**Kick-off: transforming dinosaur and warrior robot toy**

Our customer is a toy importer who supplies large retail chains and is listed afresh each autumn. It needs a battery floor toy that changes between a tyrannosaur and an armoured warrior. Returns lose listings, so the toy must survive rough children. More colour versions will follow. Plan for 60,000 a year.

**What it must do**
- Change form on one key press, or when a hand is held over the dinosaur's head, within 4 seconds. The child may do small dressing by hand.
- Drive, turn and stride in both forms at 0.1 m/s or more, on hard indoor floors with dust and hair. Play sounds.
- Obey our existing 38 kHz infrared handset in both forms.
- Hold the customer's accessories, up to 20 g in each fist, on 5 mm round pegs.

**Limits**
- Warrior: up to 400 mm high, and 250 mm deep with weapons in hand, to suit the shelf.
- Dinosaur: up to 500 mm long.
- Mass: up to 1.2 kg with its battery.
- Supply: a rechargeable 3.6 V pack, 3.6 W on average, 18 minutes of mixed play. A parent changes the pack.

**Abuse and safety**
- A child will press straight down on the warrior with 50 N, and push it along while pressing. Nothing may break or strip.
- A finger in the mouth, or in the way of the change, must not be hurt.
- EN 71-1, EN IEC 62115 and ASTM F963 apply, for ages six and up.

**Our means**
We have the usual toy maker's shop: tool room, presses for plastics, decorating, welding, sewing and assembly lines. Regular suppliers cover electronics, motors, batteries, castings, sheet metal, springs, turned and headed parts, rubber, fasteners and packaging.

---

**What the brief comes down to**

Three loads set the sizes: the trunk's weight when it leans forward, a 50 N press on the warrior, and a child who works the joints by force. I plan for 1.0 kg.

**1. One leaning trunk makes both figures**

The legs keep their pose. The trunk turns 70° about a hip axis 135 mm high, so the warrior's back becomes the dinosaur's. Folding the legs too would put driven joints under the full weight.

In the dinosaur, trunk, head and arms (estimated at 520 g) lie about 88 mm ahead of the hip, and the 60 g tail about 123 mm behind. The centre of mass is then (520 × 88 − 60 × 123) / 980 = 39 mm ahead. The toe rollers stand 64 mm ahead, so the dinosaur stays up.

**2. One motor for the whole change**

Separate motors for head, skull, two jaws and two tail axes would add six cans, about 100 g before gears, and sensors to keep them in step. One motor and links do it instead.

- Needed at full lean: 0.52 kg × 9.81 × 0.088 m = 0.45 N m.
- Train: worm on 28 teeth, two 3.6:1 spur stages, then a 10-tooth pinion that walks round a 50-tooth gear keyed to the pelvis. In all 1,814:1.
- Available: 0.0007 N m × 1,814 × 0.45 × 0.93³ = 0.46 N m rated. That only just covers the trunk's weight. The tail and the links take more, so the motor works briefly above its rating on the rise. The controller lets it, but only as far as a free change needs.
- Time: 9,000 rpm / 1,814 gives 29.8°/s, so 70° takes 2.4 s.

A train of spur gears alone would be more efficient, but the leaning trunk would drive it backwards. Holding it would take up to 0.45 / 1,814 / 0.0018 N m/A = 0.14 A, a seventh of the mean current. The worm holds without power.

A toothed clutch ahead of the last pinion slips at 7.4 N/mm × 3.5 mm × 0.0068 m × 5 = 0.88 N m at the trunk. A leaf switch closes 5° before each stop.

With the clutch alone, a finger caught by the sinking head near full lean would take (0.88 + 0.45) / (0.021 × cos 35°) = 77 N, as the trunk's weight adds to the drive, and the worm would keep it trapped. The controller therefore backs the trunk off as soon as the current exceeds that of a free change; the weight's share, 0.45 / (0.021 × cos 35°) = 26 N, doesn't show in the current, so what force remains has to be measured.

**3. Head, jaws and skull follow a slider**

A rod on a 21 mm throw pulls a slider down by 2 × 21 × sin 35° = 24 mm. The warrior's head sinks with it, and its soft horn becomes the tongue. The slider's fork turns two 9 mm cranks, which swing the jaws through 100°. Its cam only lifts the skull. A spring of about 2 N lowers it, so it yields to a finger. Each jaw sits on a hexagon in a split socket and clicks over when forced.

**4. The tail swings aside and tips up**

The shield stands about 104 mm ahead of the hip. A level tail ends 236 mm behind it, which makes the warrior 340 mm deep. Tipped up by 72° it still reaches about 160 mm back, 264 mm in all. Swung 62° aside as well, it brings the depth to about 205 mm. Two links of glass-filled nylon work it from the trunk's motion.

**5. Feet that roll, legs that stride**

The soles begin 9.5 mm from the middle, so lifting one foot would tip the toy unless the body first shifted sideways. The feet therefore stay down. Each has its own motor and two 34 mm wheels, with rollers at toe and heel. A rocker sends one leg back as the other goes forward, ±10°, and a link in each leg keeps the sole level.

- Speed: 9,000 / 100.8 = 89 rpm, or 0.16 m/s.
- Rated thrust: 0.0295 N m / 0.017 m = 1.7 N per foot.

A worm cannot be pushed backwards. Pressed with 25 N, a foot's tyres could put 25 × 0.8 × 0.017 = 0.34 N m into the gears. A hub with four sprung pawls slips first, at about 0.14 N m. That is twice what the tyres grip under the toy's own weight.

**6. Hips that carry load and leads**

Each leg turns on a 13.6 mm journal with a 7.4 mm bore, through which the foot's plug passes (5.4 × 4 mm, 6.7 mm across corners). Under the press, 25 N × 17 mm / 225 mm³ = 1.9 MPa. The cored 6 mm pegs that carry the trunk shells see more: 25 N × 9 mm / 20 mm³ = 11 MPa.

**7. Arms are the child's part**

Shoulder, swivel, elbow and foreclaw turn by hand and stay by squeezed rubber rings. The same kind of ring grips the 5 mm pegs. For the dinosaur the weapons come out, the forearms fold up and the claws swing forward.

**8. Supply and signals**

Three nickel cells of 600 mAh sit behind a door in the dinosaur's hump, with two captive screws. Such cells give less than their rating at 1 A, and 300 mAh would last the 18 minutes only at the full rating. These are of the same size and need to give half of theirs; the make is chosen by what it still gives at that current. One infrared receiver looks out of the chest, which faces down in the dinosaur. A second therefore sits in the crown, as does a foil that senses the hand. The controller limits the motors to 0.83 A in a foot and 0.91 A in the trunk. The leads plug into the front of one board, which stays open until the chest goes on. The head's leads have 25 mm of slack.

**Making**

- Shells: ABS, injection moulded in their colours, so a new colour needs no paint. Most walls are 1.4 to 1.8 mm with 0.6° of draft or more. Limbs and tail split lengthwise, so that most tools are plain two-plate ones.
- Gears, sliding parts and foot cases: acetal. Three gears are of PA6, so that no acetal gear meshes with another.
- Sword of PP and horn of TPU, which bend in a fall. Lenses of polycarbonate.
- Tyres: natural rubber, pressed.
- Wheel axles, crank pins and hinge pins: cold-headed steel, knurled where pressed. The clutch's and the skull's springs are coiled from spring steel wire.
- Bought: three size 130 motors, worms, plain pins, rubber rings, pack, speaker, switches, receivers, lamps, capacitors, copper foil, plugs and sockets, washers and 74 tapping screws.

**Assembly**

1. Push the right pelvis half onto the right waist half. Lay in the trunk's drive, slider, lens and the feet's leads, and close the waist.
2. Build the tail with its links. Close the pelvis on the rocker, lead the tail in, press its pins and screw on the rump.
3. Fit skull lever, collar and head, then the board.
4. Put on the back, plug in the leads, lay in the arms and close the chest.
5. Add jaws, muzzle, crown and horn, then loin plate, pack and door.
6. Build the feet. Hang inner leg halves and feet on the hips, join the thigh plugs and close the legs.
7. Fit the weapons and test both changes.

For service, a foot comes off once its leg is opened, its plug parted and the retainer on the hip unscrewed.

**Check against the brief**

| Target | Verdict |
|---|---|
| Change within 4 s | To be tested, above all on the rise: 2.4 s at 9,000 rpm, plus a short creep to the stop |
| Key press or hand | To be tested; arms and weapons are set by hand |
| 0.1 m/s | Met on paper: 0.16 m/s, hair and dust aside |
| Turning, striding, sounds | To be tested |
| Handset in both forms | To be tested |
| 20 g in each fist | Pegs fit; grip to be tested |
| Warrior 400 high, 250 deep | Met: about 362 and 205 mm |
| Dinosaur 500 mm | Met: about 440 mm |
| 1.2 kg | 1.0 kg estimated; to be weighed |
| 3.6 V, 3.6 W, 18 minutes | Time met on paper: 600 mAh / 1 A = 36 minutes at the full rating, twice the need; what the cells give at 1 A to be tested. Mean power open: two foot motors at their rated 0.5 A take 3.6 W before any sound, so the draw over mixed play has to be measured, and the controller must cut it if it is over |
| 50 N press and push | Not shown yet: the pegs see 11 MPa, or 22 MPa with all 50 N on one, against about 40 MPa for ABS, but the notch at their roots and the 1.8 mm waist wall behind them aren't counted. Both must be worked out before release, and ribbed if too weak; whole toy to be tested |
| Pack changed by a parent | Met: a plug behind a door with two captive screws |
| Fingers | Mouth yields on paper: a jaw clicks over at about 0.05 N m / 0.0735 m = 0.7 N at its tip. Nips at the head, between trunk and thighs and at the tail's root not safe yet, and to be tested: the head rod needs a spring that gives way and the other gaps need guards, none of them in the model yet |
| Standards | To be tested |
| Rough children | Drops, forced joints and wear to be tested |
| 60,000 a year | Cavities, press hours and assembly time, with 74 screws a toy, to be worked out |

Weak spots I accept:
- Play in the leg links lets the body nod, by an estimated 3°.
- The soles clear the floor by only 1.5 mm, so carpet will stop the toy.
- The left claw must be swung out before that arm is raised, to pass the tail.

One I don't accept is hair round the wheel axles, as the brief expects it on the floor. A plain foot case would leave 0.8 mm of turning axle bare beside each wheel, so a collar on the case reaches 2.4 mm into the wheel's dished side. The rollers aren't sealed; the collars' drag, the tyres' grip in dust, and hair on the rollers, have to be tested.

Three tests hold up the toy's release: the force left on a trapped finger, because a child could be hurt, the pack at 1 A, and the collars and rollers in hair.

design.py (build123d, millimetres) builds the pieces and their assembly, and ends with product, the parts list, where each made piece names the folder of its shop programs. Its other words: bodies: what moves as one, the first standing still; joins: how the copies of a body hold; joints: a tree, each at 0 in the pose drawn; stops: copies that meet at the end of a range; loops: pins that close a linkage; couples: gears, screws, belts and cables; followers: pushed along until they touch; rolls: how it runs on the floor; springs: their two ends; cables: drawn only; order: each copy with the way it comes from, and how far; show: about six seconds of the product at work; along: threaded on before the wire is fixed; yearly: how many are made in a year; spec: the ratings, loads, sizes and flows of such a product; drives: what moves each axis; tools: tool points with their payload. Part 1 of 5:

FILE: design.py
"""Remote-controlled toy that changes between a tyrannosaur and a warrior. It stands as the warrior, facing -y."""

from functools import cache
from math import acos, asin, atan2, copysign, cos, degrees, dist, hypot, pi, radians, sin, sqrt, tan

from build123d import *


# ---------------------------------------------------------------- moulding and screws
WALL, THIN, DRAFT = 1.8, 1.5, 0.6
LINE, LINE_DEEP = 1.2, 0.6  # panel lines
PAST, REACH = 1.5, 75  # how far a room runs past the parting, and a boss before it is trimmed to the wall
BOSS, PILOT, CLEAR, WELL, HEAD_ROOM, SEAT, SPIGOT = 4.6, 1.7, 2.6, 7.4, 4.9, 2.6, 1.2  # for 2.3 mm tapping screws
SIDE, FRONT, TOP = Plane.YZ, Plane.XZ, Plane.XY  # partings: (y, z, x), (x, z, -y) and (x, y, z)

# ---------------------------------------------------------------- axes
HIP, TRACK, ANKLE = 135, 48, (6, 54)  # hip height; leg from the middle; ankle (y, z)
STRIDE, LEAN = 10, 70  # leg swing each way; trunk from warrior to dinosaur
SHOULDER, ARM_OUT, ELBOW_Y, ELBOW, FIST = 234, 69, -26, -55, -62  # shoulder height and offset; elbow ahead of it and below it; fist ahead of it
SWIVEL = {1: -7, -1: 17}
CLAW_OUT, CLAW_AFT, CLAW_BACK = 28.6, 20, {1: 202, -1: 210}  # foreclaw's post from the arm's axis, and its angle behind the side; its swing from pointing forward
JAW_OUT, JAW_TILT, JAW_OPEN = 30, 35, 350
SKULL_HINGE, SKULL_LIFT = (46, 272), 9
TAIL_POST, TAIL_PIN, TAIL_HINGE, TAIL_ASIDE, TAIL_UP, TAIL_SWAY = (-7, 38), 141.7, (68, 149), 62, 72, 8

# ---------------------------------------------------------------- gearing
FINE, MEDIUM, COARSE, BACKLASH, SHIFT = 0.6, 0.8, 1, 0.16, 0.35  # modules; play of a pair; the pinions' profile shift
WORM_TEETH, PINION, SPUR, LAST_PINION, FIXED_TEETH, SPUR_FACES = 28, 10, 36, 10, 50, (2.9, 6)
AXLE_FACES, AXLE_WEB, AXLE_BOSS, SCALLOPS, SCALLOP_R, SCALLOP_D, SCALLOP_DEEP = (2, 6.5), 5.3, 8, 18, 7.6, 2, 0.7  # a foot's slip clutch
PAWL_R, PAWL_THICK, PAWL_SPOKE, PAWL_NOSE, PAWL_RAMP, PAWL_ROUND = 6.3, 1.3, 3, 2.6, 22, 0.3  # a nose is wider than a scallop, and its ramps lie on both edges
WORM_PITCH_D, WORM_D, WORM_LENGTH, WORM_FROM, WORM_BORE, WORM_LEAD_IN = 6.8, 8, 11, 2.2, 1.95, 0.3
WORM_LEAD, WORM_DEEP, WORM_FLOOR = pi * FINE, 1.35, 0.5  # depth of the groove and width of its floor
WORM_CENTRES, FINE_CENTRES = (WORM_PITCH_D + WORM_TEETH * FINE) / 2, (PINION + SPUR) * FINE / 2
MEDIUM_CENTRES, COARSE_CENTRES = (PINION + SPUR) * MEDIUM / 2, (LAST_PINION + FIXED_TEETH) * COARSE / 2
MOTOR_D, MOTOR_FLATS, MOTOR_LONG, MOTOR_SHAFT, MOTOR_KNURL, MOTOR_SHAFT_LONG = 20.1, 15.1, 25, 2, 2.02, 9  # size 130
MOTOR_NOSE, MOTOR_TAIL, MOTOR_TAGS = 6.1, 9, 6.5  # its bearing bosses; its terminals from the axis
MOTOR_BACK, MOTOR_RPM, MOTOR_RATED, MOTOR_TORQUE = 9, 9000, 0.0007, 0.0018  # can behind the worm wheel's axis; rpm and N m as the pack feeds it; N m for each A
SENSE_VOLTS, SENSE_OHMS = 0.2, {"foot": 0.24, "trunk": 0.22}  # the controller limits each motor's current by these
SHAFT, AXLE, RUN, EASY, PLAY, GRIP = 2, 3, 0.1, 0.15, 0.3, 0.07  # steel shafts; clearance on a ground, a headed and a moulded pin; interference
AXLE_LONG, AXLE_END, AXLE_HUB, HINGE_PIN_LONG, CLUTCH_FROM, CLUTCH_LONG = 42, 2.7, (-4, 5.2), 18, -13, 38
DOGS, DOG_HIGH, CLUTCH_FACE, SPRING_FROM, SPRING_FITTED, SPRING_FREE, SPRING_D, SPRING_WIRE = 6, 1, 5, 11, 8, 11.5, 7, 0.9

# ---------------------------------------------------------------- end switch: a leaf switch, as sold
LEAF_BASE, LEAF_WIDE, LEAF_HOLES, LEAF_TAGS = (7.4, 4.4, 4.8), 3, (-2.6, -5.6), (3, 0.9)  # about the root of its leaves; the tags' length and offset
LEAF_NUB, LEAF_NUB_D = (12, 1.8), 2  # the contacts close after 0.9 mm at the nub, and bear 3 mm more

# ---------------------------------------------------------------- power switch, as sold
SLIDE_SWITCH_L = 12.7  # body length along the travel
SLIDE_SWITCH_W = 6.9  # body width
SLIDE_SWITCH_H = 8  # body height, along the lever
SLIDE_SWITCH_TURN = 0  # 0: lever up from the board, 90: lever level with the board
SLIDE_SWITCH_MID = 4.0  # height of the body's middle above the board
SLIDE_SWITCH_LEVER = 4  # how far the lever stands out
SLIDE_SWITCH_LEVER_X = 4  # lever size along the travel
SLIDE_SWITCH_LEVER_Y = 3  # lever size across
SLIDE_SWITCH_TRAVEL = 4  # travel from one position to the next
SLIDE_SWITCH_WAYS = 2  # positions
SLIDE_SWITCH_PINS = [[-4.7, 0], [0, 0], [4.7, 0]]  # pins' places on the board, x and y
SLIDE_SWITCH_PEGS = []  # x of the frame's solder legs, if it has them
SLIDE_SWITCH_PIN = 1.2  # pin width

# ---------------------------------------------------------------- speaker, as sold
SPEAKER_D = 28  # outside diameter
SPEAKER_H = 5  # depth over all
SPEAKER_RIM = 2  # width of the gasket on the rim
SPEAKER_RIM_H = 0.6  # gasket thickness
SPEAKER_TRAY = 2.6  # basket depth, rim to floor
SPEAKER_FLOOR = 22  # diameter of the basket's floor
SPEAKER_CUP = 13.5  # magnet cup diameter
SPEAKER_VENT = 2.2  # vents in the floor

# ---------------------------------------------------------------- foot
RIM, SOLE = 3, 1.5  # the shell's rim over the floor; the sole's thickness
FOOT_ROWS = [(-48, 38, 34.5, 22, 31, 24.5, 14, 26), (-14, 39, 34.5, 26, 30, 31.5, 15, 37), (4, 39, 34.5, 27, 29, 33, 16, 39),
             (44, 39, 34.5, 27, 28, 33, 16, 39), (52, 37, 33, 23, 27, 27, 15, 32), (64, 22, 20, 11, 16, 15, 10, 17)]
INSTEP_ROWS = [(-56, 13, 12.2, 21, 9.5, 24), (-50, 13.4, 12.4, 26, 9.8, 28.6), (-13, 14, 12.4, 40, 9.8, 42.5)]
SPUR_ROWS = [(49, 7, 5.5, 38, 3.5, 41), (54, 7, 5.5, 41, 3.5, 44), (61, 6.5, 5.5, 24, 3.5, 27)]
FOOT_PLATE = [(17, -24), (27, -24), (27, -4), (18, -2)]
FOOT_PANELS = [[(-43, 0), (-43, 17), (-21, 24), (-4, 15), (-4, 0)], [(1, 0), (3, 19, 12), (24, 25, 12), (42, 24, 4), (43, 0)]]  # (y, z)
FOOT_ARCH, FOOT_BOSS, FOOT_RIM = [(7, 0), (9, 15, 10), (26, 20, 10), (40, 19, 3), (41, 0)], [(27, 0), (27, 13, 4), (35, 13, 4), (35, 0)], [(-47.4, 0), (-47.4, 24), (-45, 24), (-44.6, 0)]  # (y, z)
FOOT_RIVETS, HEEL_STEPS = [(-1.5, 7), (-1, 13), (5.5, 19.5), (16, 23), (29, 25)], [(20, 51, 56.5, 32.6), (15, 56, 61, 26.4)]  # steps: (outer side, front, rear, top)
TOE, SIDE_TOE = [(-77, RIM), (-76, 22, 17), (-45, 22.5), (-44.7, RIM)], [(-66, RIM), (-65, 16, 11), (-45, 19), (-44.7, RIM)]
TALON, SIDE_TALON = [(-76, RIM), (-75, 24.5, 15), (-57.4, 24.5), (-57, RIM)], [(-62, RIM), (-61, 30, 17), (-41.4, 31.5), (-41, RIM)]
TOE_OUT, TOE_HALF, TALON_HALF = 21, 9, 5
SOLE_OUTLINE = [(8.6, -76.5), (8.6, -47), (12.4, -47), (12.4, -65.5), (29.6, -65.5), (29.6, -47.5), (37.5, -47.5), (38.5, -14), (38.5, 44), (36.5, 51.8), (21.8, 63.5)]
FOOT_SCREWS, FOOT_LEVEL = [(x, y) for x in (-28, 28) for y in (-35, 36)], 20
TOE_SCREWS, TOE_LEVEL = [(-TOE_OUT, -53), (TOE_OUT, -53)], 10
WHEEL_D, WHEEL_WIDE, WHEEL_FROM, RIM_D, TYRE_BEAD, TYRE_TIGHT = 34, 8, 12.6, 29, 0.8, 0.7
ROLLERS, ROLLER_Z, ROLLER_D, ROLLER_WIDE, ROLLER_PIN = (-64, 53), 5.5, 11, 6, 10  # a tyre grows 0.3 as it is stretched on, so it always bears
WHEEL_AT = (-12, WHEEL_D / 2)
FOOT_WORM_WHEEL = (WHEEL_AT[0] + FINE_CENTRES, WHEEL_AT[1])
CASE_OUTLINE = [(-25.8, RIM, 5), (42.5, RIM, 3), (42.5, 38.2, 3), (-13, 38.2, 3), (-25.8, 27, 4)]
CASE_LEVELS, CASE_SCREWS = [(0, 0), (10.4, 0.2), (11.8, 1.4)], [(-9, 31.3), (28, 10)]
TONGUE, TONGUE_HALF, ANKLE_STUD, LINK_PIN, LINK_OFF = [(-1, 36), (-1, 60, 6), (25, 60, 6), (25, 36)], 7.5, 7, 4.4, 14

# ---------------------------------------------------------------- leg and pelvis
THIGH = [(-33, 84, 2), (-34.4, 164.6, 31), (32, 164.6, 31), (32, 108, 20), (24, 97, 4), (23, 84, 5)]
THIGH_LEVELS = {1: [(0, 0), (11, 0.5), (16.5, 5)], -1: [(0, 0), (13.5, 0.5), (16.5, 2.5)]}  # outer and inner half
SHIN = [(-31, 93), (-31, 78, 6), (-23, 66, 12), (-8, 56, 8), (-7, 49.5), (16, 46, 60), (44, 51), (44, 59.5, 5), (33, 64, 3), (28, 78, 5), (20, 93)]
SHIN_LEVELS = [(0, 0), (10, 0.4), (13.5, 2.6)]
ANKLE_RING = [(-10, 48.6, 1), (16, 44.6, 60), (47, 50.4, 1), (47, 54.9, 1), (16, 49.2, 56), (-10, 53.2, 1)]
CALF_SPIKES = [[(22, 84), (43, 73, 0.6), (27, 71)], [(28, 72), (48, 66.5, 0.6), (43, 58), (33, 61)]]
SPIKE_CORES = [[(28.8, 78.4, 0.6), (38, 74, 0.6), (30.8, 73.2, 0.6)], [(32.6, 69, 0.6), (45, 65.6, 0.6), (42.6, 61.2, 0.6), (34.4, 64, 0.6)]]
THIGH_PLATE = [(-28, 126), (-28, 117), (-8, 98, 6), (7, 97), (24, 108, 4), (25.5, 124)]
THIGH_BROW = [(-28, 146), (-17, 159, 18), (14, 159, 18), (25, 146), (22, 145), (12, 156.6, 16), (-15, 156.6, 16), (-25, 145)]
GREAVE_SECTIONS = [(51, [(11, 0), (10.6, 14), (2, 14.3), (-5, 13), (-9.4, 7.5), (-9.8, 0)]), (60, [(11.4, 0), (11, 14.8), (0, 15.3), (-9.6, 14), (-17.6, 8), (-18.6, 0)]),
                   (70, [(12, 0), (11.6, 16), (-3, 16.8), (-17, 15.2), (-27.6, 9), (-29.6, 0)]), (86, [(13, 0), (12.6, 19.2), (-6, 20), (-23, 17.6), (-35, 10.6), (-38, 0)])]  # (z, corners (y, x))
GREAVE_RIM, GREAVE_LINE = [(15, 80.6), (-5, 84.6, 2), (-15, 74.6, 14), (-40, 73)], [(7.6, 56), (7.6, 77.6), (-3.6, 79.8), (-12.6, 71), (-19, 69.6)]
CLASP, CLASP_HALF = (-15, -8.4, 51.4, 56.8), 5.6
THIGH_CREASE = [(-22, 123), (-4, 109), (12, 103)]
HIP_COVER = [(-24, 126, 11), (-24, 155.2, 18), (20, 155.2, 19), (22, 127, 1), (11, 132, 4), (1, 132, 4), (-2, 126, 2)]
COVER_SCREW, HIP_STUD = (4, 144), (6, 125.5)
LEG_SCREWS, LEG_DISCS = [(-9, 151), (12.5, 92), (33.5, 56.5)], (15, 11)  # under the cover, and in the knee and ankle discs
BEVEL_ROWS = {1: [(40, -15), (96, -15), (122, -29.5), (170, -29.5)], -1: [(40, -18), (170, -18)]}  # (z, y at which the bevel meets the flank)
KNEE, KNEE_HALF, KNEE_PEG, KNEE_OUTLINE = 86, 8.5, 4.4, [(-8.5, 78.5, 2), (8.5, 78.5, 2), (9.5, 93.5, 2), (-9.5, 93.5, 2)]
JOURNAL, JOURNAL_BORE, JOURNAL_END, CHEEK = 13.6, 7.4, 50, (28, 31)
HIP_POSTS, LINK_FOOT = [(LINK_OFF, HIP), (-LINK_OFF, HIP)], (ANKLE[0] + LINK_OFF, ANKLE[1])
LINK = [(16.9, 134.1), (7.5, 103.5, 8), (7.5, 81.8, 8), (22.6, 55.5), (17.4, 52.5), (-3, 78, 12), (-3, 104, 12), (8.4, 126, 8), (11.1, 135.9)]
LEG_PLUG_AT = (-9, 106)
PELVIS = [(7.4, 110), (24, 120), (24, 146.2), (45, 146.2, 3), (45, 116, 10), (31, 98.6, 8), (10, 98.8, 2)]
PELVIS_LEVELS, PELVIS_WALL, WAIST_SWEEP, PELVIS_SCREWS = [(0, 0), (28.5, 0.35), (31, 2)], 2.2, 28.9, [(37, 122), (36.8, 133)]
PELVIS_CHEEK = [(-21, 114, 19), (-21, 156, 19), (14, 156, 12), (33, 141), (33, 121), (16, 112), (8, 109.4)]
ROOF, CHEEK_TOP, BUMPER = PELVIS[2][1], 144.8, [(44, 111), (49.8, 113, 1.5), (49.8, 119, 1.5), (44, 121)]  # the lowered tail leans on the bumper
LID, LID_SPAN, LID_WALL = [(29.4, 155.8), (29.4, 159.7), (47, 159.7, 1), (48, 155.8)], (-17, 22), (29.4, 32.4)  # holds the tops of the tail's pins
RUMP_FOOT, RUMP_FRONT, RUMP_SCREWS, RUMP_SEAT = 160, 29.4, [(-13, 42), (13, 42)], 1.9  # the hood over the hips, which slides into the trunk as it rises
RUMP_ARCH, RUMP_SIDE = [(10, 57.4), (21, 56), (27.5, 53.4), (32, 47)], (28.2, 30.5)  # (x, radius about the hip); its cheeks, between the waist and the thighs
RUMP_CHEEK = [(31, RUMP_FOOT), (30.7, 176.6), (26, 184.6, 12), (14, 190, 40), (-5, 191.6, 40), (-21, 185, 6), (-29, 168, 6), (-30, RUMP_FOOT)]
RUMP_SCALES, RUMP_SCALE_R, RUMP_SCALE_HALF = (29, 38, 47), 59.6, 9  # the angles at which they begin
ROCKER_R, ROCKER_ANGLE, ROCKER_HALF, ROCKER_PIN, HUB_FLATS = 34, -48, 33, 4, 11.4
ROCKER_ROOT, ROCKER_NECK, ROCKER_BALL, ROCKER_THICK = 11, 5.2, 6.4, 3.8

# ---------------------------------------------------------------- waist and its drive
WAIST = [(28, 107, 28), (28, 205, 3), (-29.6, 205, 1), (-31, 175), (-35, 172, 1), (-35, 159), (-34, 157.5), (-34, 134.7, 15), (-14.6, 107, 28)]
WAIST_LEVELS, WAIST_HALF = [(0, 0), (19, 0.4), (27.5, 5.4)], 27.5
WAIST_SCREWS, WAIST_PEG = [(-21, 177), (8, 195), (9, 178)], (195.5, 36.6)  # the peg that carries the trunk: (z, reach)
BELT_PLATE = [(-34, 160.4), (-36, 161.2), (-36, 169.8), (-34, 170.6)]
WAIST_LENS, LENS_BACK, LENS_FRONT, WAIST_LAMP = [(5.5, 130, 1.5), (7.6, 157, 1.5)], 30.6, 41, 146
TRAIN_Y, PINION_FACES = -8, (-7.3, 0.5)
CLUTCH_AT = (TRAIN_Y, HIP + sqrt(COARSE_CENTRES**2 - TRAIN_Y**2))
IDLER_AT = (TRAIN_Y, CLUTCH_AT[1] + MEDIUM_CENTRES)
WORM_WHEEL_AT = (TRAIN_Y, IDLER_AT[1] + FINE_CENTRES)
THROW, ROD_PIN, STEM_Y, STEM_HALF, STEM_THICK, STEM_FOOT = 21, 4, 19, 5, 3.6, 186
GEAR_HUB, STRIKER_AT, STRIKER_HALF, STRIKER_R, STOP_SPAN = 9, -55, 2.5, 22.8, (18.4, 21.4)  # the striker meets a stop and a switch at each end
SWITCH_X, SWITCH_AT, SWITCH_TILT = -11.1, (9, -8.6), 32  # the striker presses the nub 2.8 mm: the switch closes 5 degrees before the stop
PRESSED = round(SWITCH_TILT + degrees(atan2(*LEAF_NUB[::-1]) - asin((-SWITCH_AT[1] - STRIKER_HALF - 0.08 - LEAF_NUB_D / 2) / hypot(*LEAF_NUB))), 1)
LEAD_WAY, LEAD_WAY_FROM = (146, 201), 12.6  # the channel for the feet's leads
STROKE = 2 * THROW * sin(radians(LEAN / 2))

# ---------------------------------------------------------------- chest and back
TRUNK_RIM = [(173, 33.8), (190, 35.6), (208, 42), (228, 49), (241, 49), (252, 49), (261, 47), (266, 42.5)]  # (z, half width)
CHEST_ROWS = [(33.2, 28, 31, 35, 24, 40, 8, 41), (34.8, 26, 32.4, 35.5, 25, 42.5, 8, 44.5), (41, 22, 38, 37, 30, 46, 8, 49), (48.4, 24, 46.5, 41.5, 38, 49, 8, 52),
              (48.4, 25, 47, 44, 39, 49.5, 8, 52.2), (48.2, 22, 45.5, 39, 37, 46.5, 8, 49.5), (45.8, 16, 42, 29.5, 33, 38, 8, 42), (41.2, 10, 36.5, 21, 28, 27.5, 8, 31)]
BACK_ROWS = [(33, 45, 31, 59, 27, 64, 8, 64.5), (34.6, 41, 31.4, 57.5, 27, 64, 8, 64.5), (40.8, 26, 35, 52, 27.5, 63.6, 8, 64.5), (47.8, 20, 40, 45, 27, 60.5, 8, 64.2),
             (47.8, 16, 40, 42.5, 26.5, 59.5, 8, 63.6), (47.6, 12, 39.5, 40, 26, 58, 8, 62), (45.8, 9, 38, 38, 25, 56, 8, 59.6), (41.4, 8.2, 35, 36, 24, 54, 8, 57.4)]
BIB_AT, BIB_LEAN, BIB_TURN = (50.8, 228), 11.5, 3  # the bibs' slanting plane: (h, z) on the middle line
BIB = [(8.4, 227), (7.6, 209), (13, 188), (14.6, 181), (21.5, 176, 2), (28, 180, 2), (30.4, 207), (38.6, 213.6, 2), (43, 227, 1)]
BIB_LEVELS, BIB_STEP_LEVELS = [(-13, -0.2), (1.6, 0), (4.4, 2.2)], [(2, -0.1), (4.2, 0), (6.2, 1.4)]
BIB_STEPS = [(15.6, 207), (17, 186), (25, 189.6), (26.6, 212), (22.4, 212), (22, 207)], [(10.8, 226), (13.6, 209), (20, 209), (20.6, 226)]  # a raised panel, and the fang under the lens
BIB_LINE = [(18.6, 191), (22, 192.6), (23.4, 205)]
GORGET_ROWS = [(213, 7.2, 6, 49, 4.2, 52.4), (221, 7.6, 6.4, 50.4, 4.4, 55.4), (246, 8.6, 7.2, 50, 4.8, 55.4), (255.4, 15, 11, 47, 6.4, 55.8),
               (259.4, 35, 28, 39, 7.6, 55), (262.2, 40, 37, 33, 8, 53.8), (265.4, 39.6, 36.6, 30, 8, 49)]  # the breastbone, and the V of the collar over it
BUCKLE_ROWS = [(200.4, 7.2, 6, 45, 5, 47.6), (202.6, 7.2, 6, 49.6, 5, 51), (208, 7.2, 6, 50.6, 5, 52.2), (210.6, 7.2, 6, 47.4, 5, 49.6)]
BELLY, BELLY_LINE = [(12.6, 175), (12, 185), (8.6, 198)], [(10, 178), (9.6, 185), (6, 195.4)]
CHEST_LENS = [(10.5, 240), (15, 251), (20, 251), (22.5, 248.5), (25, 252), (31, 252), (33.5, 248.5), (36, 251), (41, 251), (45.5, 240),
              (41, 229), (36, 229), (33.5, 232), (31, 228.5), (25, 228.5), (22.5, 232), (20, 229), (15, 229)]
CHEST_LENS_AT, CHEST_LENS_LEVELS = (28, 240), [(44, 0), (53.5, 0.25), (55.5, 1.2)]
BREAST_PLATE = [(10.4, 243.6), (12.6, 253.6, 1), (29.6, 258.2), (42.6, 262.4), (54, 262.4), (54, 243.6)]
BREAST_BROW, BREAST_BACK = [(14.6, 246), (15.6, 252.8), (30, 256.4), (39.6, 259.4, 2), (41.6, 246)], 17  # the plate goes round the shoulder as far as this
RECEIVER, WINDOW_BACK, WINDOW_FRONT, NECK_HALF = 252, 49.6, 54, 37  # the window ends just ahead of the receiver's lens
PLATE_PEG, BIB_PEGS, BREAST_PEGS, ARMOUR_PEGS = 2.2, [(25, 219), (21, 196)], [(22.5, 253.4), (33.5, 254)], [(-21, 239), (21, 239)]  # they locate the cemented plates
TRUNK_SCREWS = [(s * x, z) for s in (1, -1) for x, z in ((39, 255.3), (30.5, 211))]
BOARD_Y, BOARD_Z, BOARD_SIZE, BOARD_CORNER, BOARD_HOLE, BOARD_HOLES = -31.6, 236, (54, 44, 1.6), 2, 2.7, [(16, -4.5), (-16, -4.5)]  # on the waist
SOCKETS = {"left motor": (12.4, -18.2), "right motor": (4.2, -18.2), "waist lamp": (-4.2, -18.2), "warrior switch": (-12.4, -18.2), "dinosaur switch": (-20.6, -18.2),
           "speaker": (16.5, -11.4), "trunk motor": (0, -12.4), "head lamp": (-8.3, -11.4)}  # on the board's front, open to the hand until the chest goes on
PACK_SOCKET, PACK_PITCH, SKULL_SOCKET, SKULL_WAYS = (21.2, -18.2), 2.5, (-18.5, -11.4), 4  # each takes no other plug
SOCKET_HIGH, SOCKET_PITCH, WIRE, BEND, LEAD_LEVEL = 8, 2, 0.9, 3.4, 210
SENSOR_PITCH, SENSOR_DROP, SENSOR_LEGS = 2.54, 5.6, 14  # infrared receiver: its legs, below the lens and bent back from its face
PACK, PACK_Z, BAY_FLOOR, DOOR_SEAT, DOOR_SCREWS = (44, 30, 15), 192.2, 49.8, 65, [(-17, 218.5), (17, 218.5)]
DOOR_HALF, DOOR_FOOT_HALF, DOOR_TOP, DOOR_TONGUES, DOOR_TONGUE = 25.3, 23.2, 221.9, (5, 17), 2.4  # its tongues go under the edge of the loin plate
HUMP_ROWS = [(177.2, 22.4, 20.6, 4, 9, 6.6, 2.4, 7.6), (196, 24.6, 21.6, 5.6, 9.5, 9.6, 2.4, 11.4), (209, 24.6, 21.6, 6, 9.5, 11, 2.4, 13), (213.4, 24, 21, 5, 9, 9.4, 2.4, 11)]  # over the door's seat
HUMP_LINES = [[(6.2, 179), (6.6, 207)], [(11, 198), (20.5, 194)]]
LOIN_ROWS = [(176.9, 29.6, 67.4, 23, 69.4, 9, 71.6), (172.8, 32, 66.4, 23, 69.4, 9, 71.6), (168, 32, 63.4, 22.5, 68, 9, 71.4), (158, 32, 60, 19, 65.4, 7.6, 70),
             (148, 17.6, 60.6, 12.6, 65, 5.6, 68), (136, 8.8, 63, 6.2, 65.2, 3, 66.4), (126, 3.6, 63.6, 2.2, 64.8, 1, 65.2)]  # (z, then half width and y from the edge inward)
LOIN_SPIKE, LOIN_SCREWS = [(70.4, 170), (71.4, 170), (75.5, 159, 6), (72.4, 150), (76, 131, 1), (64.4, 128), (65.4, 136), (67, 148)], [(-26.6, 180.6), (26.6, 180.6)]  # (y, z)
LOIN_SKIRT, SKIRT_SIDES = [(66.7, 172.4), (36, 172, 2), (41, 163, 6), (49, 158.4, 6), (60.8, 158.1), (64, 168)], (31.2, 32.7)  # (y, z): it laps over the rump's cheek
SPEAKER_Z, SPEAKER_Y, POWER_AT, POWER_Y = 240, 58, (0, 220), 62.4
BAY, GRILLE = (22.4, 177, 214), [(-10, 10, 231.6), (-12, 12, 239.2), (-10, 10, 246.8)]
PLUG, PLUG_PITCH, PLUG_Z = (20, 5.4, 4), 2.5, 211.8
BACK_ARMOUR, NECK_RIBS, NECK_RIB_HALF = [(12, 224.6), (30, 224.6), (37.5, 228, 2), (37.8, 248.6), (35.6, 251.4), (35.4, 263.4, 2), (22, 264.6)], (227.8, 235.4, 243), 2.3
FLANK_PLATE = [(28.4, 187.6), (31, 187.6), (35.4, 196.5, 0.4), (32.6, 197.6), (38.4, 205.4, 0.4), (36, 206.4), (36.4, 212), (43.4, 221.5, 0.5), (38, 223.4), (28.4, 223.4)]
FLANK_RIVETS = [(30.2, 193), (30.4, 200), (33, 204), (32, 219), (36.4, 219)]
TRUNNION, FLANGE, RING_SEAT = 13, 18, 46.4  # shoulder pivot
RING_CORD, RING_GAP, RING_GROOVE = 1.5, 1.15, 1.9  # friction rings, squeezed 23% with all play taken up

# ---------------------------------------------------------------- neck, head, skull and jaws
NECK_AT, COLLAR_Z = (20, 266), (259.6, 262)  # where the jaw axes cross the top of the trunk; the collar plate
CRANK_D, CRANK_R, CRANK_START, CRANK_FLATS, CRANK_NECK, CRANK_PIN_LONG, SHOE_AT = 6.6, 9, 230, 5, 4.6, 35, -22
JAW_SWING = round(degrees(asin(sin(radians(CRANK_START)) + STROKE * sin(radians(JAW_TILT)) / CRANK_R)) - (180 - CRANK_START), 1)
TUBE_ENDS, HUB_ENDS, CRANK_TOP, WASHER = (-10, 7), (7.2, 14, 16), 16.15, (2.7, 6, 0.5)  # along the jaw's axis; bore, outside and thickness
LEVER_PIN, LEVER_PEGS, LEVER_PEG, LEVER_X = (41, 230), (27, 40), 4.4, (2.2, 5.2)
HOOKS, HOOK_X, HOOK_EDGE = [(42, 223.6), (43.6, 193.6)], (3.8, 5.2), 1.7  # the skull spring's eyes, in the lever and in the waist
SKULL_SPRING_D, SKULL_SPRING_WIRE, SKULL_SPRING_FREE = 4, 0.45, 21
SKULL_SPRING_FITTED = round(dist(*HOOKS) - 2 * HOOK_EDGE, 2)
HEAD_Y, HEAD_PIN, HEAD_SCREWS, HORN_PEG, HORN_LAMP, EYES = STEM_Y, 271.5, [(-9, 291.4), (9, 291.4)], 299, 5.4, 285
HORN_ROOT, HORN_BARB, HORN_SEAT, HORN_CATCH = (3.5, 2.5), 0.7, 15.8, 10.5  # half sizes of its tenon; its barbs hook behind the brow
HEAD_RIM = [(267, 11), (273, 13.4), (281, 15.4), (290, 15.6), (299, 13.4), (305, 6.6)]
FACE_ROWS = [(10.2, 5, 4.6, 13, 1.4, 14.6), (12.6, 6, 6.4, 13.6, 1.4, 16), (14.8, 9, 10.4, 14.2, 1.4, 16.6), (15, 9, 11.4, 14.2, 1.4, 16.8), (12.6, 7, 7.6, 13, 3, 15), (6, 4, 4, 8, 1.4, 9)]
HELMET_ROWS = [(10.4, 4, 7, 7.4, 2, 8), (12.8, 5, 8, 10.4, 2, 11.6), (14.8, 5.6, 9.6, 11, 2, 12.2), (15, 6, 10.4, 11.2, 2, 12.3), (12.8, 5, 8, 9.5, 2, 10.5), (6.2, 3.6, 4.4, 6, 1.6, 6.6)]
EYE = [(2.6, 282.6), (9, 282), (11.8, 287.8), (3.6, 286.6)]
BROW, MASK = [(0, 285.6), (3.4, 287.2), (12.6, 288.6), (13.4, 292.6), (6.5, 294.6)], [(1.3, 272), (3.4, 279.6), (2.2, 282), (0, 285)]
CHEEK_GUARD = [(2.6, 267.4), (7, 267.4), (14.2, 276), (15.6, 284), (12.4, 281.4), (7.6, 281), (4.6, 272)]
CHEEK_EDGE = [(2, 0), (17, 0), (17, 11.6), (12, 16.4), (6, 18), (2, 17.4)]  # from above: how far the guards stand out
CREST, EAR_PLATE = [(6, 295.2), (9.6, 293.6), (8.6, 301.2), (6, 302.6)], [(13.6, 276.6), (16.6, 278), (17.4, 294), (13.6, 297)]
EAR_FIN, EAR_FIN_LEVELS = [(14, 276.6), (17.4, 279), (20, 299, 0.5), (14.4, 291)], [(0, 0), (9, 0.15), (12.6, 0.9)]
HORN_ROWS = [(295.5, 5, 4.5, 1.4, 1, 3.6), (305, 6.4, 5.8, 1.4, 1, 4.2), (318, 7, 6.4, 1.4, 1, 4.2), (340, 5, 4.5, 1.4, 1, 3.6), (358, 1.8, 1.5, 1.2, 0.5, 2)]
SKULL_AT, SKULL_TILT, PALATE = (62, 270), 22.5, 13
SKULL_RIM = [(0, 25), (12, 28.5), (24, 29.4), (38, 26.4), (56, 22), (76, 17.5), (92, 14.5), (100, 9)]
MUZZLE_ROWS = [(24.4, 6, 22.6, 11), (27.4, 7, 23.4, PALATE), (28.2, 7, 23.6, PALATE), (25.7, 8, 23.4, PALATE), (21.2, 8, 19.5, PALATE), (16.7, 8, 15, PALATE), (13.8, 8, 11.8, PALATE), (8.4, 6, 6.5, 10)]
CROWN_ROWS = [(23.8, 8, 17, 16.5, 6, 19), (27.4, 12, 19.5, 26, 7, 30), (28.2, 15, 20.5, 32.5, 7, 37.5), (25.2, 15, 19, 29.5, 7, 34), (20.6, 10, 14, 20.5, 6, 24),
              (16.4, 8.5, 11.5, 16, 5, 19), (13.5, 7, 9.5, 11.5, 4, 13.5), (8.4, 3.5, 6, 6, 3, 7)]
NAPE_ROWS = [(-18, 22, 21, 3, 14.5, 5.4, 6, 6.4), (-9, 23.6, 22.4, 5, 15.6, 10, 6, 12)]  # the crown goes on over the ribs of the neck
JOWL, JOWL_SIDES = [(6.6, 11.4), (12.6, 33, 3), (27, 29.5, 12), (37, 23, 5), (41.4, 11.4)], (20.4, 23.3)  # (along, toward the palate): it closes the corner of the mouth, inside the jaw
SKULL_SCREWS, DINOSAUR_EYE, EYE_FLOOR = [(0, 57), (0, 82.6)], (19.4, 45), 18
CROWN_SENSOR, SENSOR_SEAT, DOME_UP = 25, 33.2, 2.2  # a second receiver looks up from the dinosaur, and back from the warrior
HORNS = [([(8, 28), (20, 26.6), (20.6, 37), (13.4, 52), (8, 51)], 20, (15.4, 30, 45)), ([(10, 2), (21, 2), (24, 13), (20, 25), (10, 21)], 13, (19, 3.4, 37))]  # over the eye and on the nape: outline, root and peak
SNOUT_SCALES = [(54, 72, 8.5, 18, 28.6), (68, 85, 7.4, 13, 24), (81, 94, 6, 8, 19.4)]  # (from, to, half width, root, peak)
SKULL_CHEEK, NOSTRIL = [(-6, 0), (-3, 9, 9), (14, 22, 14), (33, 15, 10), (37, 0)], [(7.4, 86.5, 1), (10, 85, 1), (10, 90, 1), (7.2, 93, 1)]  # the cheek from the side
LIP, MUZZLE_CHEEK, SNOUT_VENTS = [(40, 0), (41, 11, 3), (52, 9, 8), (60, 4.5, 6), (72, 8, 8), (90, 4, 4), (92, 0)], [(12, 0), (15, 9, 6), (38, 9.6, 8), (54, 0)], (66, 71, 76, 81)
GUM = [(19, 43), (16.8, 56), (12.5, 76), (9.4, 89), (0, 89.6)]
JAW = [(-5.6, 8, 2), (6.5, 7.4, 0), (11, 1, 0), (32, -5, 14), (51, 5, 20), (68, 16, 12), (73.5, 30, 10), (73, 40, 3), (64.6, 37, 3), (58, 30.5, 8), (42, 25, 20), (20, 19.5, 8), (8, 21.5, 3), (-5.6, 21, 3)]
JAW_LEVELS = [(-9.5, 3.2, 8, 4), (-7.6, 1.4, 5.2, 2.2), (-4, 0.2, 2, 0.9), (0, 0, 0, 0), (8, -0.2, -3.2, -1.8), (23, -0.4, -7.6, -4)]  # (inward, then how far lip, belly and chin are set in)
JAW_EDGES, JAW_THROAT, JAW_SEAM = (0, 0, 1, 1, 1, 2, 2, 0, 0, 0, 0, 0, 0, 0), (14, 29), 0.3  # which of the three each edge is; where the floor begins, and meets the other's
JAW_FLOOR = [(-10, 12), (30, 12), (58, 21), (68, 32), (71.7, 33.4), (71.7, 46), (-10, 46)]  # above this line the floor is open
PANEL_LEVELS, JAW_PEGS = [(0, 0), (1.4, 0.1), (2.6, 0.8)], [(21, 11), (50, 19)]
JAW_TEETH = [(23, 20, 3.5), (30.4, 22, 4), (37.8, 24, 4.5), (45.2, 26, 5), (52.6, 28.6, 5.5), (59.6, 32, 6), (66.8, 37, 7)]  # (along, up, length)
JAW_CHEEK, JAW_DOTS, JAW_INLAY = [(12, 9.6), (29, 6), (19, 16)], [(35, 8), (38.4, 9.6)], [(12, 7), (30, 1, 4), (46, 9.6), (60, 22, 1), (42, 20.6, 10), (21, 15.6), (12, 17)]

# ---------------------------------------------------------------- arms, about the shoulder
DOME, DOME_FLOOR, DOME_SCREW, DOME_DOWEL, SWIVEL_D, SWIVEL_TAB, SWIVEL_TAB_HALF = 19.5, -9, (0, 9), (16.4, 2), 11, 11.5, 4
RAISE, SWIVEL_RANGE, FOLD, DROOP, CLAW_PAST, SHOULDER_TAB, SHOULDER_TAB_WIDE = 90, 25, 75, 15, 20, 12.5, 7  # the forearm folds up against the shoulder, and droops
DOME_HEM = [(-21, -9.5), (2, -12, 20), (21, -27), (21, -35), (-21, -35)]
DOME_LINES = [[(-17, 2), (0, 1), (10, -3), (17, -10)], [(-17, -5), (0, -6.5), (9, -11), (16, -18)]]
ARM_PROFILE = [(0, -39.6), (16.4, -36, 2), (17, -22.2), (16.4, -21.6), (17, -21), (17, -11.7, 2), (0, -11.2)]
ARM_SCREWS, ELBOW_EYE, LUG_HALF, BARREL, BARREL_D, BARREL_HALF = [(0, -27), (-1, -52)], 7.4, 4, (-9.6, -42.8), 12.6, 13.6
ELBOW_BLOCK, ELBOW_BLOCK_LEVELS = [(6, -32), (-6, -32), (-11, -36), (-13.4, -47), (-13.4, -63.6, 2), (3, -62.6, 8), (13, -53, 8), (12.4, -35)], [(0, 0), (9.4, 0.2), (12, 2.2)]
FOREARM = [(ELBOW_Y + 11.5, ELBOW - 11.5, 11.5), (ELBOW_Y + 11.5, ELBOW + 11.5, 11.5), (-45, ELBOW + 11.5, 2), (-52, ELBOW + 8), (-52, ELBOW - 8), (-45, ELBOW - 11.5, 2)]
FOREARM_LEVELS, FIST_LEVELS, FINGER_LEVELS = [(0, 0), (9.6, 0.2), (12, 1.6)], [(0, 0), (8.4, 0.2), (9.6, 1)], [(0, 0), (8, 0.1), (10.6, 0.6), (11.8, 1.6)]
FIST_HALF, FIST_FRONT, FINGER, SWORD_RAKE = 12, -71, 5.5, 6
FINGERS = [(9.3, -73.6), (3.1, -74.6), (-3.1, -74), (-9.3, -72.6)]  # (height, knuckle)
THUMB, HAND_BACK = [(-49.4, -3, 3), (-49.4, 8, 3), (-58, 11, 3), (-70.6, 9.6, 2.6), (-70.6, 3.8, 2.6), (-59.6, 3.4, 2)], [(-49.4, -8, 2), (-49.4, 8, 2), (-59, 11, 2), (-61.6, 0, 8), (-59, -11, 2)]
HAND = [(-50, ELBOW - FIST_HALF + 0.6, 2), (-50, ELBOW + FIST_HALF - 0.6, 2), (FIST_FRONT, ELBOW + FIST_HALF - 0.6, 1), (FIST_FRONT, ELBOW - FIST_HALF + 0.6, 1)]
ELBOW_AT, WRIST_SCREW, GUARD_D, GUARD_PEG = (ELBOW_Y, ELBOW), (-43, ELBOW), 20, 7
WEAPON_PEG, GRIP_RING = 5, -3.2
CLAW_STATIONS = [((8, -5), (8, 5), 3.6), ((4.4, -10.4), (4.4, 10.4), 6), ((-8, -13.4), (-7, 11.6), 6.8), ((-18, -15), (-15.6, 8), 6.8), ((-26.6, -15), (-20, 0), 5.2), ((-35, -12), (-22.6, -0.6), 6),
                 ((-38, -4), (-24.1, 0.5), 6), ((-44, 15), (-31, 19.2), 6), ((-44, 19.2), (-33.5, 22.6), 4.4), ((-46.5, 21.6), (-32.6, 26), 6.2), ((-48, 27.6), (-35, 31.8), 5.8)]  # (y, z) of both edges, and half thickness
CLAW_FINGER = [((-45.6, 25), (-36.6, 28), 5.2), ((-47.4, 30.4), (-39.8, 37), 5), ((-49.6, 32.6), (-46.8, 40.6), 4.8), ((-52.8, 33), (-54.4, 40), 4.2), ((-56, 31), (-59.6, 35.4), 3.2), ((-59, 27), (-60.6, 28), 1.4)]
CLAW_KINK, CLAW_RISE, CLAW_TURN_IN, CLAW_SPLAY = 6, 108, 28, 0.22  # at this station the forearm rises at this angle, and turns in toward the chest; the fingers spread
CLAW_SCREWS, CLAW_POST, CLAW_NECK, CLAW_RING = [(-35.6, 11.6), (-12.6, -2.6)], 5, 3.4, 5.6
BLADE, HILT = [(5.5, 36), (6.2, 100), (7, 104), (0, 120, 1)], [(4, 0), (9, 5, 3), (9.5, 14), (7.5, 24), (8.5, 37), (6, 37)]  # over the fist
SHIELD_R, SHIELD_RIM, SHIELD_UP, SHIELD_OFF, SHIELD_TURN, GRIP_LONG = 43, 10, 15, 26, 15, 22  # its centre over the fist and ahead of the grip; so held, its point passes between the legs
SHIELD_TAIL = [(0, -99, 1), (6, -84), (8, -66), (17, -50, 8), (17.5, -24)]
SHIELD_NOTCHES = [(18.5, 26.6), (27, 40), (27, 50)], [(18.5, -26.6), (29, -43), (29, -50)]
SHIELD_CREST = [(7.5, 19), (8, 30), (4.5, 40, 1)]

# ---------------------------------------------------------------- tail, from its post, as the dinosaur carries it
TAIL_ROWS = [(12, 111, 145.5, 15), (38, 104.5, 145.5, 18), (82, 103.4, 144.2, 16.4), (108, 107.4, 141.6, 14.5), (133, 113.4, 141.4, 12.7),
             (155, 121.5, 144, 11), (176, 131.5, 149.5, 9), (198, 149, 157.5, 4)]  # (along, belly, back, half width)
TAIL_WALL, TAIL_PEG, TAIL_PEG_IN, TAIL_GAP, RIDGE = 1.4, 3.6, 4, 1.2, 7
TAIL_CORD, TAIL_RING_DOWN, TAIL_SEAT = 1, 2.2, 4.2  # a friction ring on each peg, in a seat under the back of the section before
CARRIER_FOOT, CARRIER_TOP, CARRIER_HALF, CARRIER_EYE, CARRIER_JOINTS = 146.4, 155.4, 9.8, (4.6, 5.7), (24, 42)  # between the pelvis and the lid; its eye: half width and radius
CARRIER = [(-CARRIER_HALF, 0), (-4, -1), (-1, 13.4), (1.6, 15.6), (CARRIER_HALF, 21.4), (CARRIER_HALF, 57.6, 1), (-CARRIER_HALF, 57.6, 1)]  # from above
CARRIER_RIB = [(-5, 3), (-3.4, 3), (-2.5, 8), (-2.5, 57), (-4.3, 57), (-4.3, 28), (-5, 20)]  # under its roof, from the post to the eye

# ---------------------------------------------------------------- the links that work the tail
SWING_CRANK, SWING_EYE, SWING_X, SWING_HALF, LINK_STUD = 22, 152.25, -29.3, 1.5, 4.6  # the carrier's crank, and the height of the link on it; the link beside the waist
SWING_ANGLE, SWING_CRANK_TOP, SWING_CRANK_WIDE, SWING_DEEP = 207, 150.4, (10, 7.4), 8  # the crank's way in the dinosaur, its top, and its width at the post and the stud; the link's depth
LIFT_ANCHOR, LIFT_ARM, LIFT_X, LIFT_HALF = (8, 36.4, 149.6), 12.25, 2, 1.5  # the pin in the pelvis; the stud under the tail's hinge, and the link on it
LIFT_BEND, LIFT_ROLL = (19.6, 10.4), 7  # the link dips under the hinge between these distances from the stud; it rolls by so much each way about its length
LIFT_WIDE, LIFT_DEEP, LIFT_SAG, LIFT_EYE = 3.6, 5.2, 1, 5.6  # its bar, which falls by so much from the anchor to the first bend; the radius of its eye

# ---------------------------------------------------------------- frames that follow from the sizes
NECK = Plane((0, *NECK_AT), x_dir=(1, 0, 0), z_dir=(0, sin(radians(JAW_TILT)), cos(radians(JAW_TILT))))  # z along the jaw axes
SKULL = Plane((0, *SKULL_AT), x_dir=(1, 0, 0), z_dir=(0, -cos(radians(SKULL_TILT)), -sin(radians(SKULL_TILT))))  # z toward the palate
HEAD, SOLE_TOP = FRONT.offset(-HEAD_Y), TOP.offset(RIM)
LENGTHWISE = Plane((0, 0, 0), x_dir=(0, 0, -1), z_dir=(1, 0, 0))  # (-z, y, x)


# ---------------------------------------------------------------- ways of building
# A moulding is drawn on its parting plane "at": u and v lie in it, h runs along the pull, and side is 1 or -1.
# A corner of an outline is (u, v) or (u, v, radius).

def flipped(outline):
    """The outline on the other side of u = 0."""
    return [(-p[0], *p[1:]) for p in reversed(outline)]


def both(half):
    """A symmetric outline from its half."""
    return [*half, *(p for p in flipped(half) if p[0])]


def box(u0, u1, v0, v1, r=0):
    return [(u0, v0, r), (u1, v0, r), (u1, v1, r), (u0, v1, r)]


def polar(r, degrees, about=(0, 0)):
    return about[0] + r * cos(radians(degrees)), about[1] + r * sin(radians(degrees))


def hexagon(flats):
    return [polar(flats / sqrt(3), 60 * k) for k in range(6)]


def shifted(points, by, closed=False):
    """The corners of a line whose edges each move to their left by their own amount."""
    points = [Vector(*p[:2]) for p in points]
    ways = [(b - a).normalized() for a, b in zip(points, points[1:] + points[:closed])]
    lefts, out = [Vector(-w.Y, w.X) for w in ways], []
    for k, p in enumerate(points):
        i, j = (k - 1, k) if closed else (max(k - 1, 0), min(k, len(ways) - 1))
        turn = ways[i].cross(ways[j]).Z
        move = (lefts[i] * by[i] + lefts[j] * by[j]) / 2 if abs(turn) < 0.2 else (ways[j] * by[i] - ways[i] * by[j]) / turn
        if abs(turn) < 0.2:
            move /= (1 + ways[i].dot(ways[j])) / 2
        out.append((p.X + move.X, p.Y + move.Y))
    return out


def strip(line, width):
    """The outline of a band along a line."""
    return shifted(line, [width / 2] * len(line)) + shifted(line, [-width / 2] * len(line))[::-1]


def slot(a, b, width):
    """The outline of a round-ended band from a to b."""
    way = (Vector(*b) - Vector(*a)).normalized() * width / 2
    return [(*p, width / 2) for p in strip([(a[0] - way.X, a[1] - way.Y), (b[0] + way.X, b[1] + way.Y)], width)]


def ring(at, outline, inset=0.0, h=0.0):
    """The wire of an outline, set in all round, with its corners rounded."""
    if sum(a[0] * b[1] - b[0] * a[1] for a, b in zip(outline, [*outline[1:], outline[0]])) < 0:
        outline = outline[::-1]
    n = len(outline)
    corners = [Vector(*p, h) for p in shifted(outline, [inset] * n, True)]
    sides = [corners[(k + 1) % n] - corners[k] for k in range(n)]
    ways = [s.normalized() for s in sides]
    turns = [atan2(ways[k - 1].cross(ways[k]).Z, ways[k - 1].dot(ways[k])) for k in range(n)]
    legs = [max(p[2] - inset * copysign(1, t), 0.3) * tan(abs(t) / 2) if p[2:] and p[2] else 0 for p, t in zip(outline, turns)]
    room = [min(1, (sides[k].length - 0.06) / max(legs[k] + legs[(k + 1) % n], 1e-9)) for k in range(n)]
    legs = [leg * min(room[k - 1], room[k]) for k, leg in enumerate(legs)]
    edges = []
    for k, corner in enumerate(corners):
        if legs[k]:
            edges.append(Edge.make_tangent_arc(corner - ways[k - 1] * legs[k], ways[k - 1], corner + ways[k] * legs[k]))
        edges.append(Edge.make_line(corner + ways[k] * legs[k], corners[(k + 1) % n] - ways[k] * legs[(k + 1) % n]))
    return Wire(edges).transform_shape(at.reverse_transform)


def lofted(wires):
    """A solid ruled through wires. Its flat facets are true planes."""
    faces = []
    for face in Solid.make_loft(wires, ruled=True).faces():
        if face.geom_type == GeomType.BSPLINE:
            a, b, c, d, middle = (face.position_at(u, v) for u, v in ((0, 0), (1, 0), (1, 1), (0, 1), (0.5, 0.5)))
            if (a + b + c + d - middle * 4).length < 1e-7 and abs((c - a).cross(d - b).normalized().dot(b - a)) < 1e-9:
                face = Face(Wire.make_polygon([a, b, c, d]))
        faces.append(face)
    return Solid(Shell(faces))

def slab(at, outline, levels, side=1, inset=0.0, pull=None):
    """An outline lofted through levels (h, set in), along the pull if the plane slants. With an inset: the room inside it, which runs past the parting."""
    if inset:
        top, edge = levels[-1]
        profile = shifted([(-e, h) for h, e in levels] + [(-edge - 10, top)], [inset] * len(levels))[:-1]
        levels = [(h, -u) for u, h in profile]
        (h0, e0), (h1, e1) = levels[:2]
        start = h0 - PAST if inset > 0 else 0
        levels[0] = (start, e0 + (e1 - e0) * (start - h0) / (h1 - h0))
    if pull:
        return lofted([ring(at, outline, e).translate(Vector(pull) * side * h) for h, e in levels])
    return lofted([ring(at, outline, e, side * h) for h, e in levels])


def pad(at, outline, root, tip, draft=DRAFT):
    """A rib, pad or pocket: its outline is that of its tip, and it grows toward its root."""
    if not draft:
        return Solid.extrude(Face(ring(at, outline, 0, root)), at.z_dir * (tip - root))
    return lofted([ring(at, outline, -abs(tip - root) * tan(radians(draft)), root), ring(at, outline, 0, tip)])


def post(at, place, d, root, tip, draft=DRAFT):
    """A boss, peg or cored hole: d across at its tip, growing toward its root."""
    length = abs(tip - root)
    base = Plane(at.from_local_coords((*place, root)), x_dir=at.x_dir, z_dir=at.z_dir * copysign(1, tip - root))
    if not draft:
        return Solid.make_cylinder(d / 2, length, base)
    return Solid.make_cone(d / 2 + length * tan(radians(draft)), d / 2, length, base)


def turned(at, profile, side=0):
    """A profile (radius, v) revolved about the plane's v axis: all round, or the half on one side."""
    return Solid.revolve(Face(ring(at, profile)), 180 if side else 360, Axis(at.origin, at.y_dir * -(side or 1)))


def sections(rows):
    """Sections (v, corners) of a symmetric hull, from rows (v, half width at the rim, half width, height, half width, height ...)."""
    return [(v, both([(rim, 0), *zip(rest[::2], rest[1::2])])) for v, rim, *rest in rows]


def hull(at, cuts, side=1, inset=0.0, lean=(0.04, 0.04), open_end=False, smooth=False):
    """A half body lofted along v through sections that run from rim to rim; its ends lean in. With an inset: the room inside it."""
    vs, lines = [v for v, _ in cuts], [[Vector(*p) for p in line] for _, line in cuts]
    for end, near, way in ((0, 1, 1), (-1, -2, -1)):
        step = way * (-1 if open_end and end and inset > 0 else inset * hypot(1, lean[end]))
        lines[end] = [p + (q - p) * (step / (vs[near] - vs[end])) for p, q in zip(lines[end], lines[near])]
        vs[end] += step
    wires, last = [], len(vs) - 1
    for k, line in enumerate(lines):
        i, j, by = max(k - 1, 0), min(k + 1, last), []
        for e in range(len(line) - 1):
            way, drift = (line[e + 1] - line[e]).normalized(), (lines[j][e] + lines[j][e + 1] - lines[i][e] - lines[i][e + 1]) / 2
            by.append(inset * min(hypot(1, way.cross(drift).Z / (vs[j] - vs[i])), 1.8))
        points = shifted([(p.X, p.Y) for p in line], by)
        for rim, above in ((0, 1), (-1, -2)):
            (u0, h0), (u1, h1), low = points[rim], points[above], -PAST if inset > 0 else 0
            points[rim] = (u0 + (u1 - u0) * (low - h0) / (h1 - h0), low)
        slope = lean[0] * (k == 0) - lean[1] * (k == last)
        wires.append(Wire.make_polygon([at.from_local_coords((u, vs[k] + slope * h, side * h)) for u, h in points]))
    return Solid.make_loft(wires) if smooth else lofted(wires)


def spike(at, outline, root, peak, inset=0.0):
    """A horn or scale: an outline at the height root, drawn in toward the point peak. With an inset: the room inside it."""
    *top, h = peak
    u, v = (sum(p[k] for p in outline) / len(outline) for k in (0, 1))
    base = [Vector(*p, root) for p in shifted(outline, [inset] * len(outline), True)]
    tip = Vector(top[0] + (u - top[0]) * inset / 8, top[1] + (v - top[1]) * inset / 8, h - copysign(2.4 * inset, h))
    ends = base, [Vector(*tuple(tip + (p - tip) * 0.16)[:2], tip.Z) for p in base]
    return lofted([Wire.make_polygon([at.from_local_coords(p) for p in end]) for end in ends])


def cut(*shapes):
    add(list(shapes), mode=Mode.SUBTRACT)


def inside(within, *shapes):
    """Adds ribs and bosses as far as they lie within a body."""
    add([solid for shape in shapes for solid in (shape & within).solids()])


def relief(at, raised, side, *outlines):
    """Raises plates on a skin, up to the body "raised"."""
    top = max(side * at.to_local_coords(vertex.center()).Z for vertex in raised.vertices())
    inside(raised, *(pad(at, outline, 0, side * (top + 0.3)) for outline in outlines))


def score(at, sunk, side, *lines):
    """Sinks panel lines into a skin, down to the body "sunk"."""
    cut(*(solid for line in lines for solid in (pad(at, strip(line, LINE), side * 0.5, side * REACH, 0) - sunk).solids()))


def bosses(at, places, side, within, screw=8, level=0):
    """Screw bosses, each with a spigot for the well of the other half."""
    inside(within, *(post(at, p, BOSS, level + side * REACH, level - side * SPIGOT) for p in places))
    cut(*(post(at, p, PILOT, level - side * 2, level + side * (screw - SEAT + 0.8)) for p in places))


def wells(at, places, side, within, level=0):
    """Wells that lead the screws down to the bosses of the other half."""
    inside(within, *(post(at, p, WELL, level + side * REACH, level) for p in places))
    cut(*(post(at, p, HEAD_ROOM, level + side * REACH, level + side * SEAT) for p in places), *(post(at, p, BOSS + 0.2, level - side, level + side * (SPIGOT + 0.02), 0) for p in places))
    cut(*(post(at, p, CLEAR, level, level + side * (SEAT + 1), 0) for p in places))


def dowel(at, place, side, long=1.8):
    """A peg on one half and its hole in the other, so that a single screw cannot turn them."""
    if side > 0:
        add([post(at, place, 1.95, 0.5, 0.4 - long, 0), post(at, place, 1.3, 0.4 - long, -long, 39)])
    else:
        cut(post(at, place, 2.05, 1, -long - 0.3, 0))


def spin(at, place, h, degrees=0):
    """The place of a round piece whose axis runs along the plane's pull."""
    return at.location * Pos(*place, h) * Rot(0, 0, degrees)


def screws(at, places, side, level=0, seat=SEAT):
    """The places of the screws in wells on that side."""
    return [spin(at, p, level + side * seat) * Rot(0 if side > 0 else 180, 0, 0) for p in places]


def mirrored(piece, plane=Plane.YZ):
    with BuildPart() as other:
        add(piece.mirror(plane))
    return other.part


def toothed(teeth, module, shift, z0, z1):
    """An involute spur gear of 20 degrees, with a tooth on +x."""
    pitch, pressure = module * teeth / 2, radians(20)
    base, tip, root = pitch * cos(pressure), pitch + module * (0.95 + min(shift, 0.2)), pitch - module * (1.25 - shift)
    half = (module * (pi / 2 + 2 * shift * tan(pressure)) - BACKLASH / 2) / (2 * pitch) + tan(pressure) - pressure
    low = max(base, root + 0.1)
    flank = [(r, degrees(half - tan(acos(base / r)) + acos(base / r))) for r in (low, (low + tip) / 2, tip)]
    foot, step, edges = flank[0][1], 360 / teeth, []
    for k in range(teeth):
        rise, fall = ([Vector(*polar(r, k * step + way * a), z0) for r, a in flank] for way in (-1, 1))
        before, after, following = (Vector(*polar(root, k * step + a), z0) for a in (-foot, foot, step - foot))
        edges += [Edge.make_line(before, rise[0]), Edge.make_three_point_arc(*rise), Edge.make_line(rise[2], fall[2]),
                  Edge.make_three_point_arc(*fall[::-1]), Edge.make_line(fall[0], after), Edge.make_line(after, following)]
    return Solid.extrude(Face(Wire(edges)), (0, 0, z1 - z0))


def meshed(place, teeth, other, other_teeth, other_turn):
    """The turn at which a gear's teeth fall into the gaps of the other."""
    way = degrees(atan2(other[1] - place[1], other[0] - place[0]))
    return way - (180 - other_teeth * (way + 180 - other_turn)) / teeth


# ---------------------------------------------------------------- feet

def foot_skin(inset=0.0):
    return hull(SOLE_TOP, sections(FOOT_ROWS), inset=inset, lean=(0.1, 0.3))


def instep_skin(inset=0.0):
    return hull(SOLE_TOP, sections(INSTEP_ROWS), inset=inset, lean=(0.05, 0.03))


def foot_flank(z):
    """The half width of the foot's middle at a height."""
    _, rim, top, high, *_ = FOOT_ROWS[2]
    return rim + (top - rim) * (z - RIM) / high


def roller_ribs(y, root, tip, back=1.6):
    """A pair of ribs that keep a roller's pin down in the sole."""
    return [pad(TOP, box(s * 3.6, s * 5.6, y - 1.6, y + back), root, tip) for s in (1, -1)]


def make_foot():
    with BuildPart() as foot:
        add([foot_skin(), instep_skin(), hull(SOLE_TOP, sections(SPUR_ROWS)) - foot_skin(THIN)])
        relief(SOLE_TOP, foot_skin(-1.2), 1, FOOT_PLATE, flipped(FOOT_PLATE))
        relief(SOLE_TOP, instep_skin(-1.8), 1, box(-6, 6, -40, -29, 1))
        inside(foot_skin(-0.8), *(pad(SIDE, panel, s * 30, s * 45, 0) for panel in FOOT_PANELS for s in (1, -1)))
        inside(foot_skin(-1.4), *(pad(SIDE, panel, s * 30, s * 45, 0) for panel in (FOOT_ARCH, FOOT_RIM) for s in (1, -1)))
        inside(foot_skin(-2), *(pad(SIDE, FOOT_BOSS, s * 30, s * 45, 0) for s in (1, -1)))
        inside(foot_skin(-1.6), *(pad(TOP, box(s * 8.5, s * side, front, rear), 10, top) for side, front, rear, top in HEEL_STEPS for s in (1, -1)))
        cut(*(post(TOP, (s * (foot_flank(z) + 0.5), y), 2, 45, z) for y, z in FOOT_RIVETS for s in (1, -1)))  # rivet marks, run out along the draw
        score(SOLE_TOP, instep_skin(LINE_DEEP), 1, [(-11, -48), (11, -48)], [(-11, -22), (11, -22)])
        cut(foot_skin(WALL), instep_skin(WALL), hull(SOLE_TOP, sections(SPUR_ROWS), inset=WALL))
        cut(pad(TOP, box(-30.6, 30.6, -60, -43.2), 0, 23), *(pad(TOP, box(s * 15.6, s * 26.4, -52, -40.6), 0, 40) for s in (1, -1)))  # the toes' opening
        cut(pad(TOP, box(-TONGUE_HALF - 0.3, TONGUE_HALF + 0.3, -1.4, 29), 30, 50), pad(TOP, box(-2, 2, -3.6, 0), 30, 50))  # for the ankle, the motor's leads and the link
        within = foot_skin(WALL / 2)
        inside(within + hull(SOLE_TOP, sections(SPUR_ROWS), inset=WALL / 2), *roller_ribs(ROLLERS[1], 48, ROLLER_Z + 1.1, 14))
        inside(within, *(pad(TOP, box(s * 4, s * 9.5, y, y + 1.2), 45, 38.25) for s in (1, -1) for y in (-6, 33)))  # hold the gear case down
        bosses(TOP, FOOT_SCREWS, 1, within, level=FOOT_LEVEL)
    return foot.part
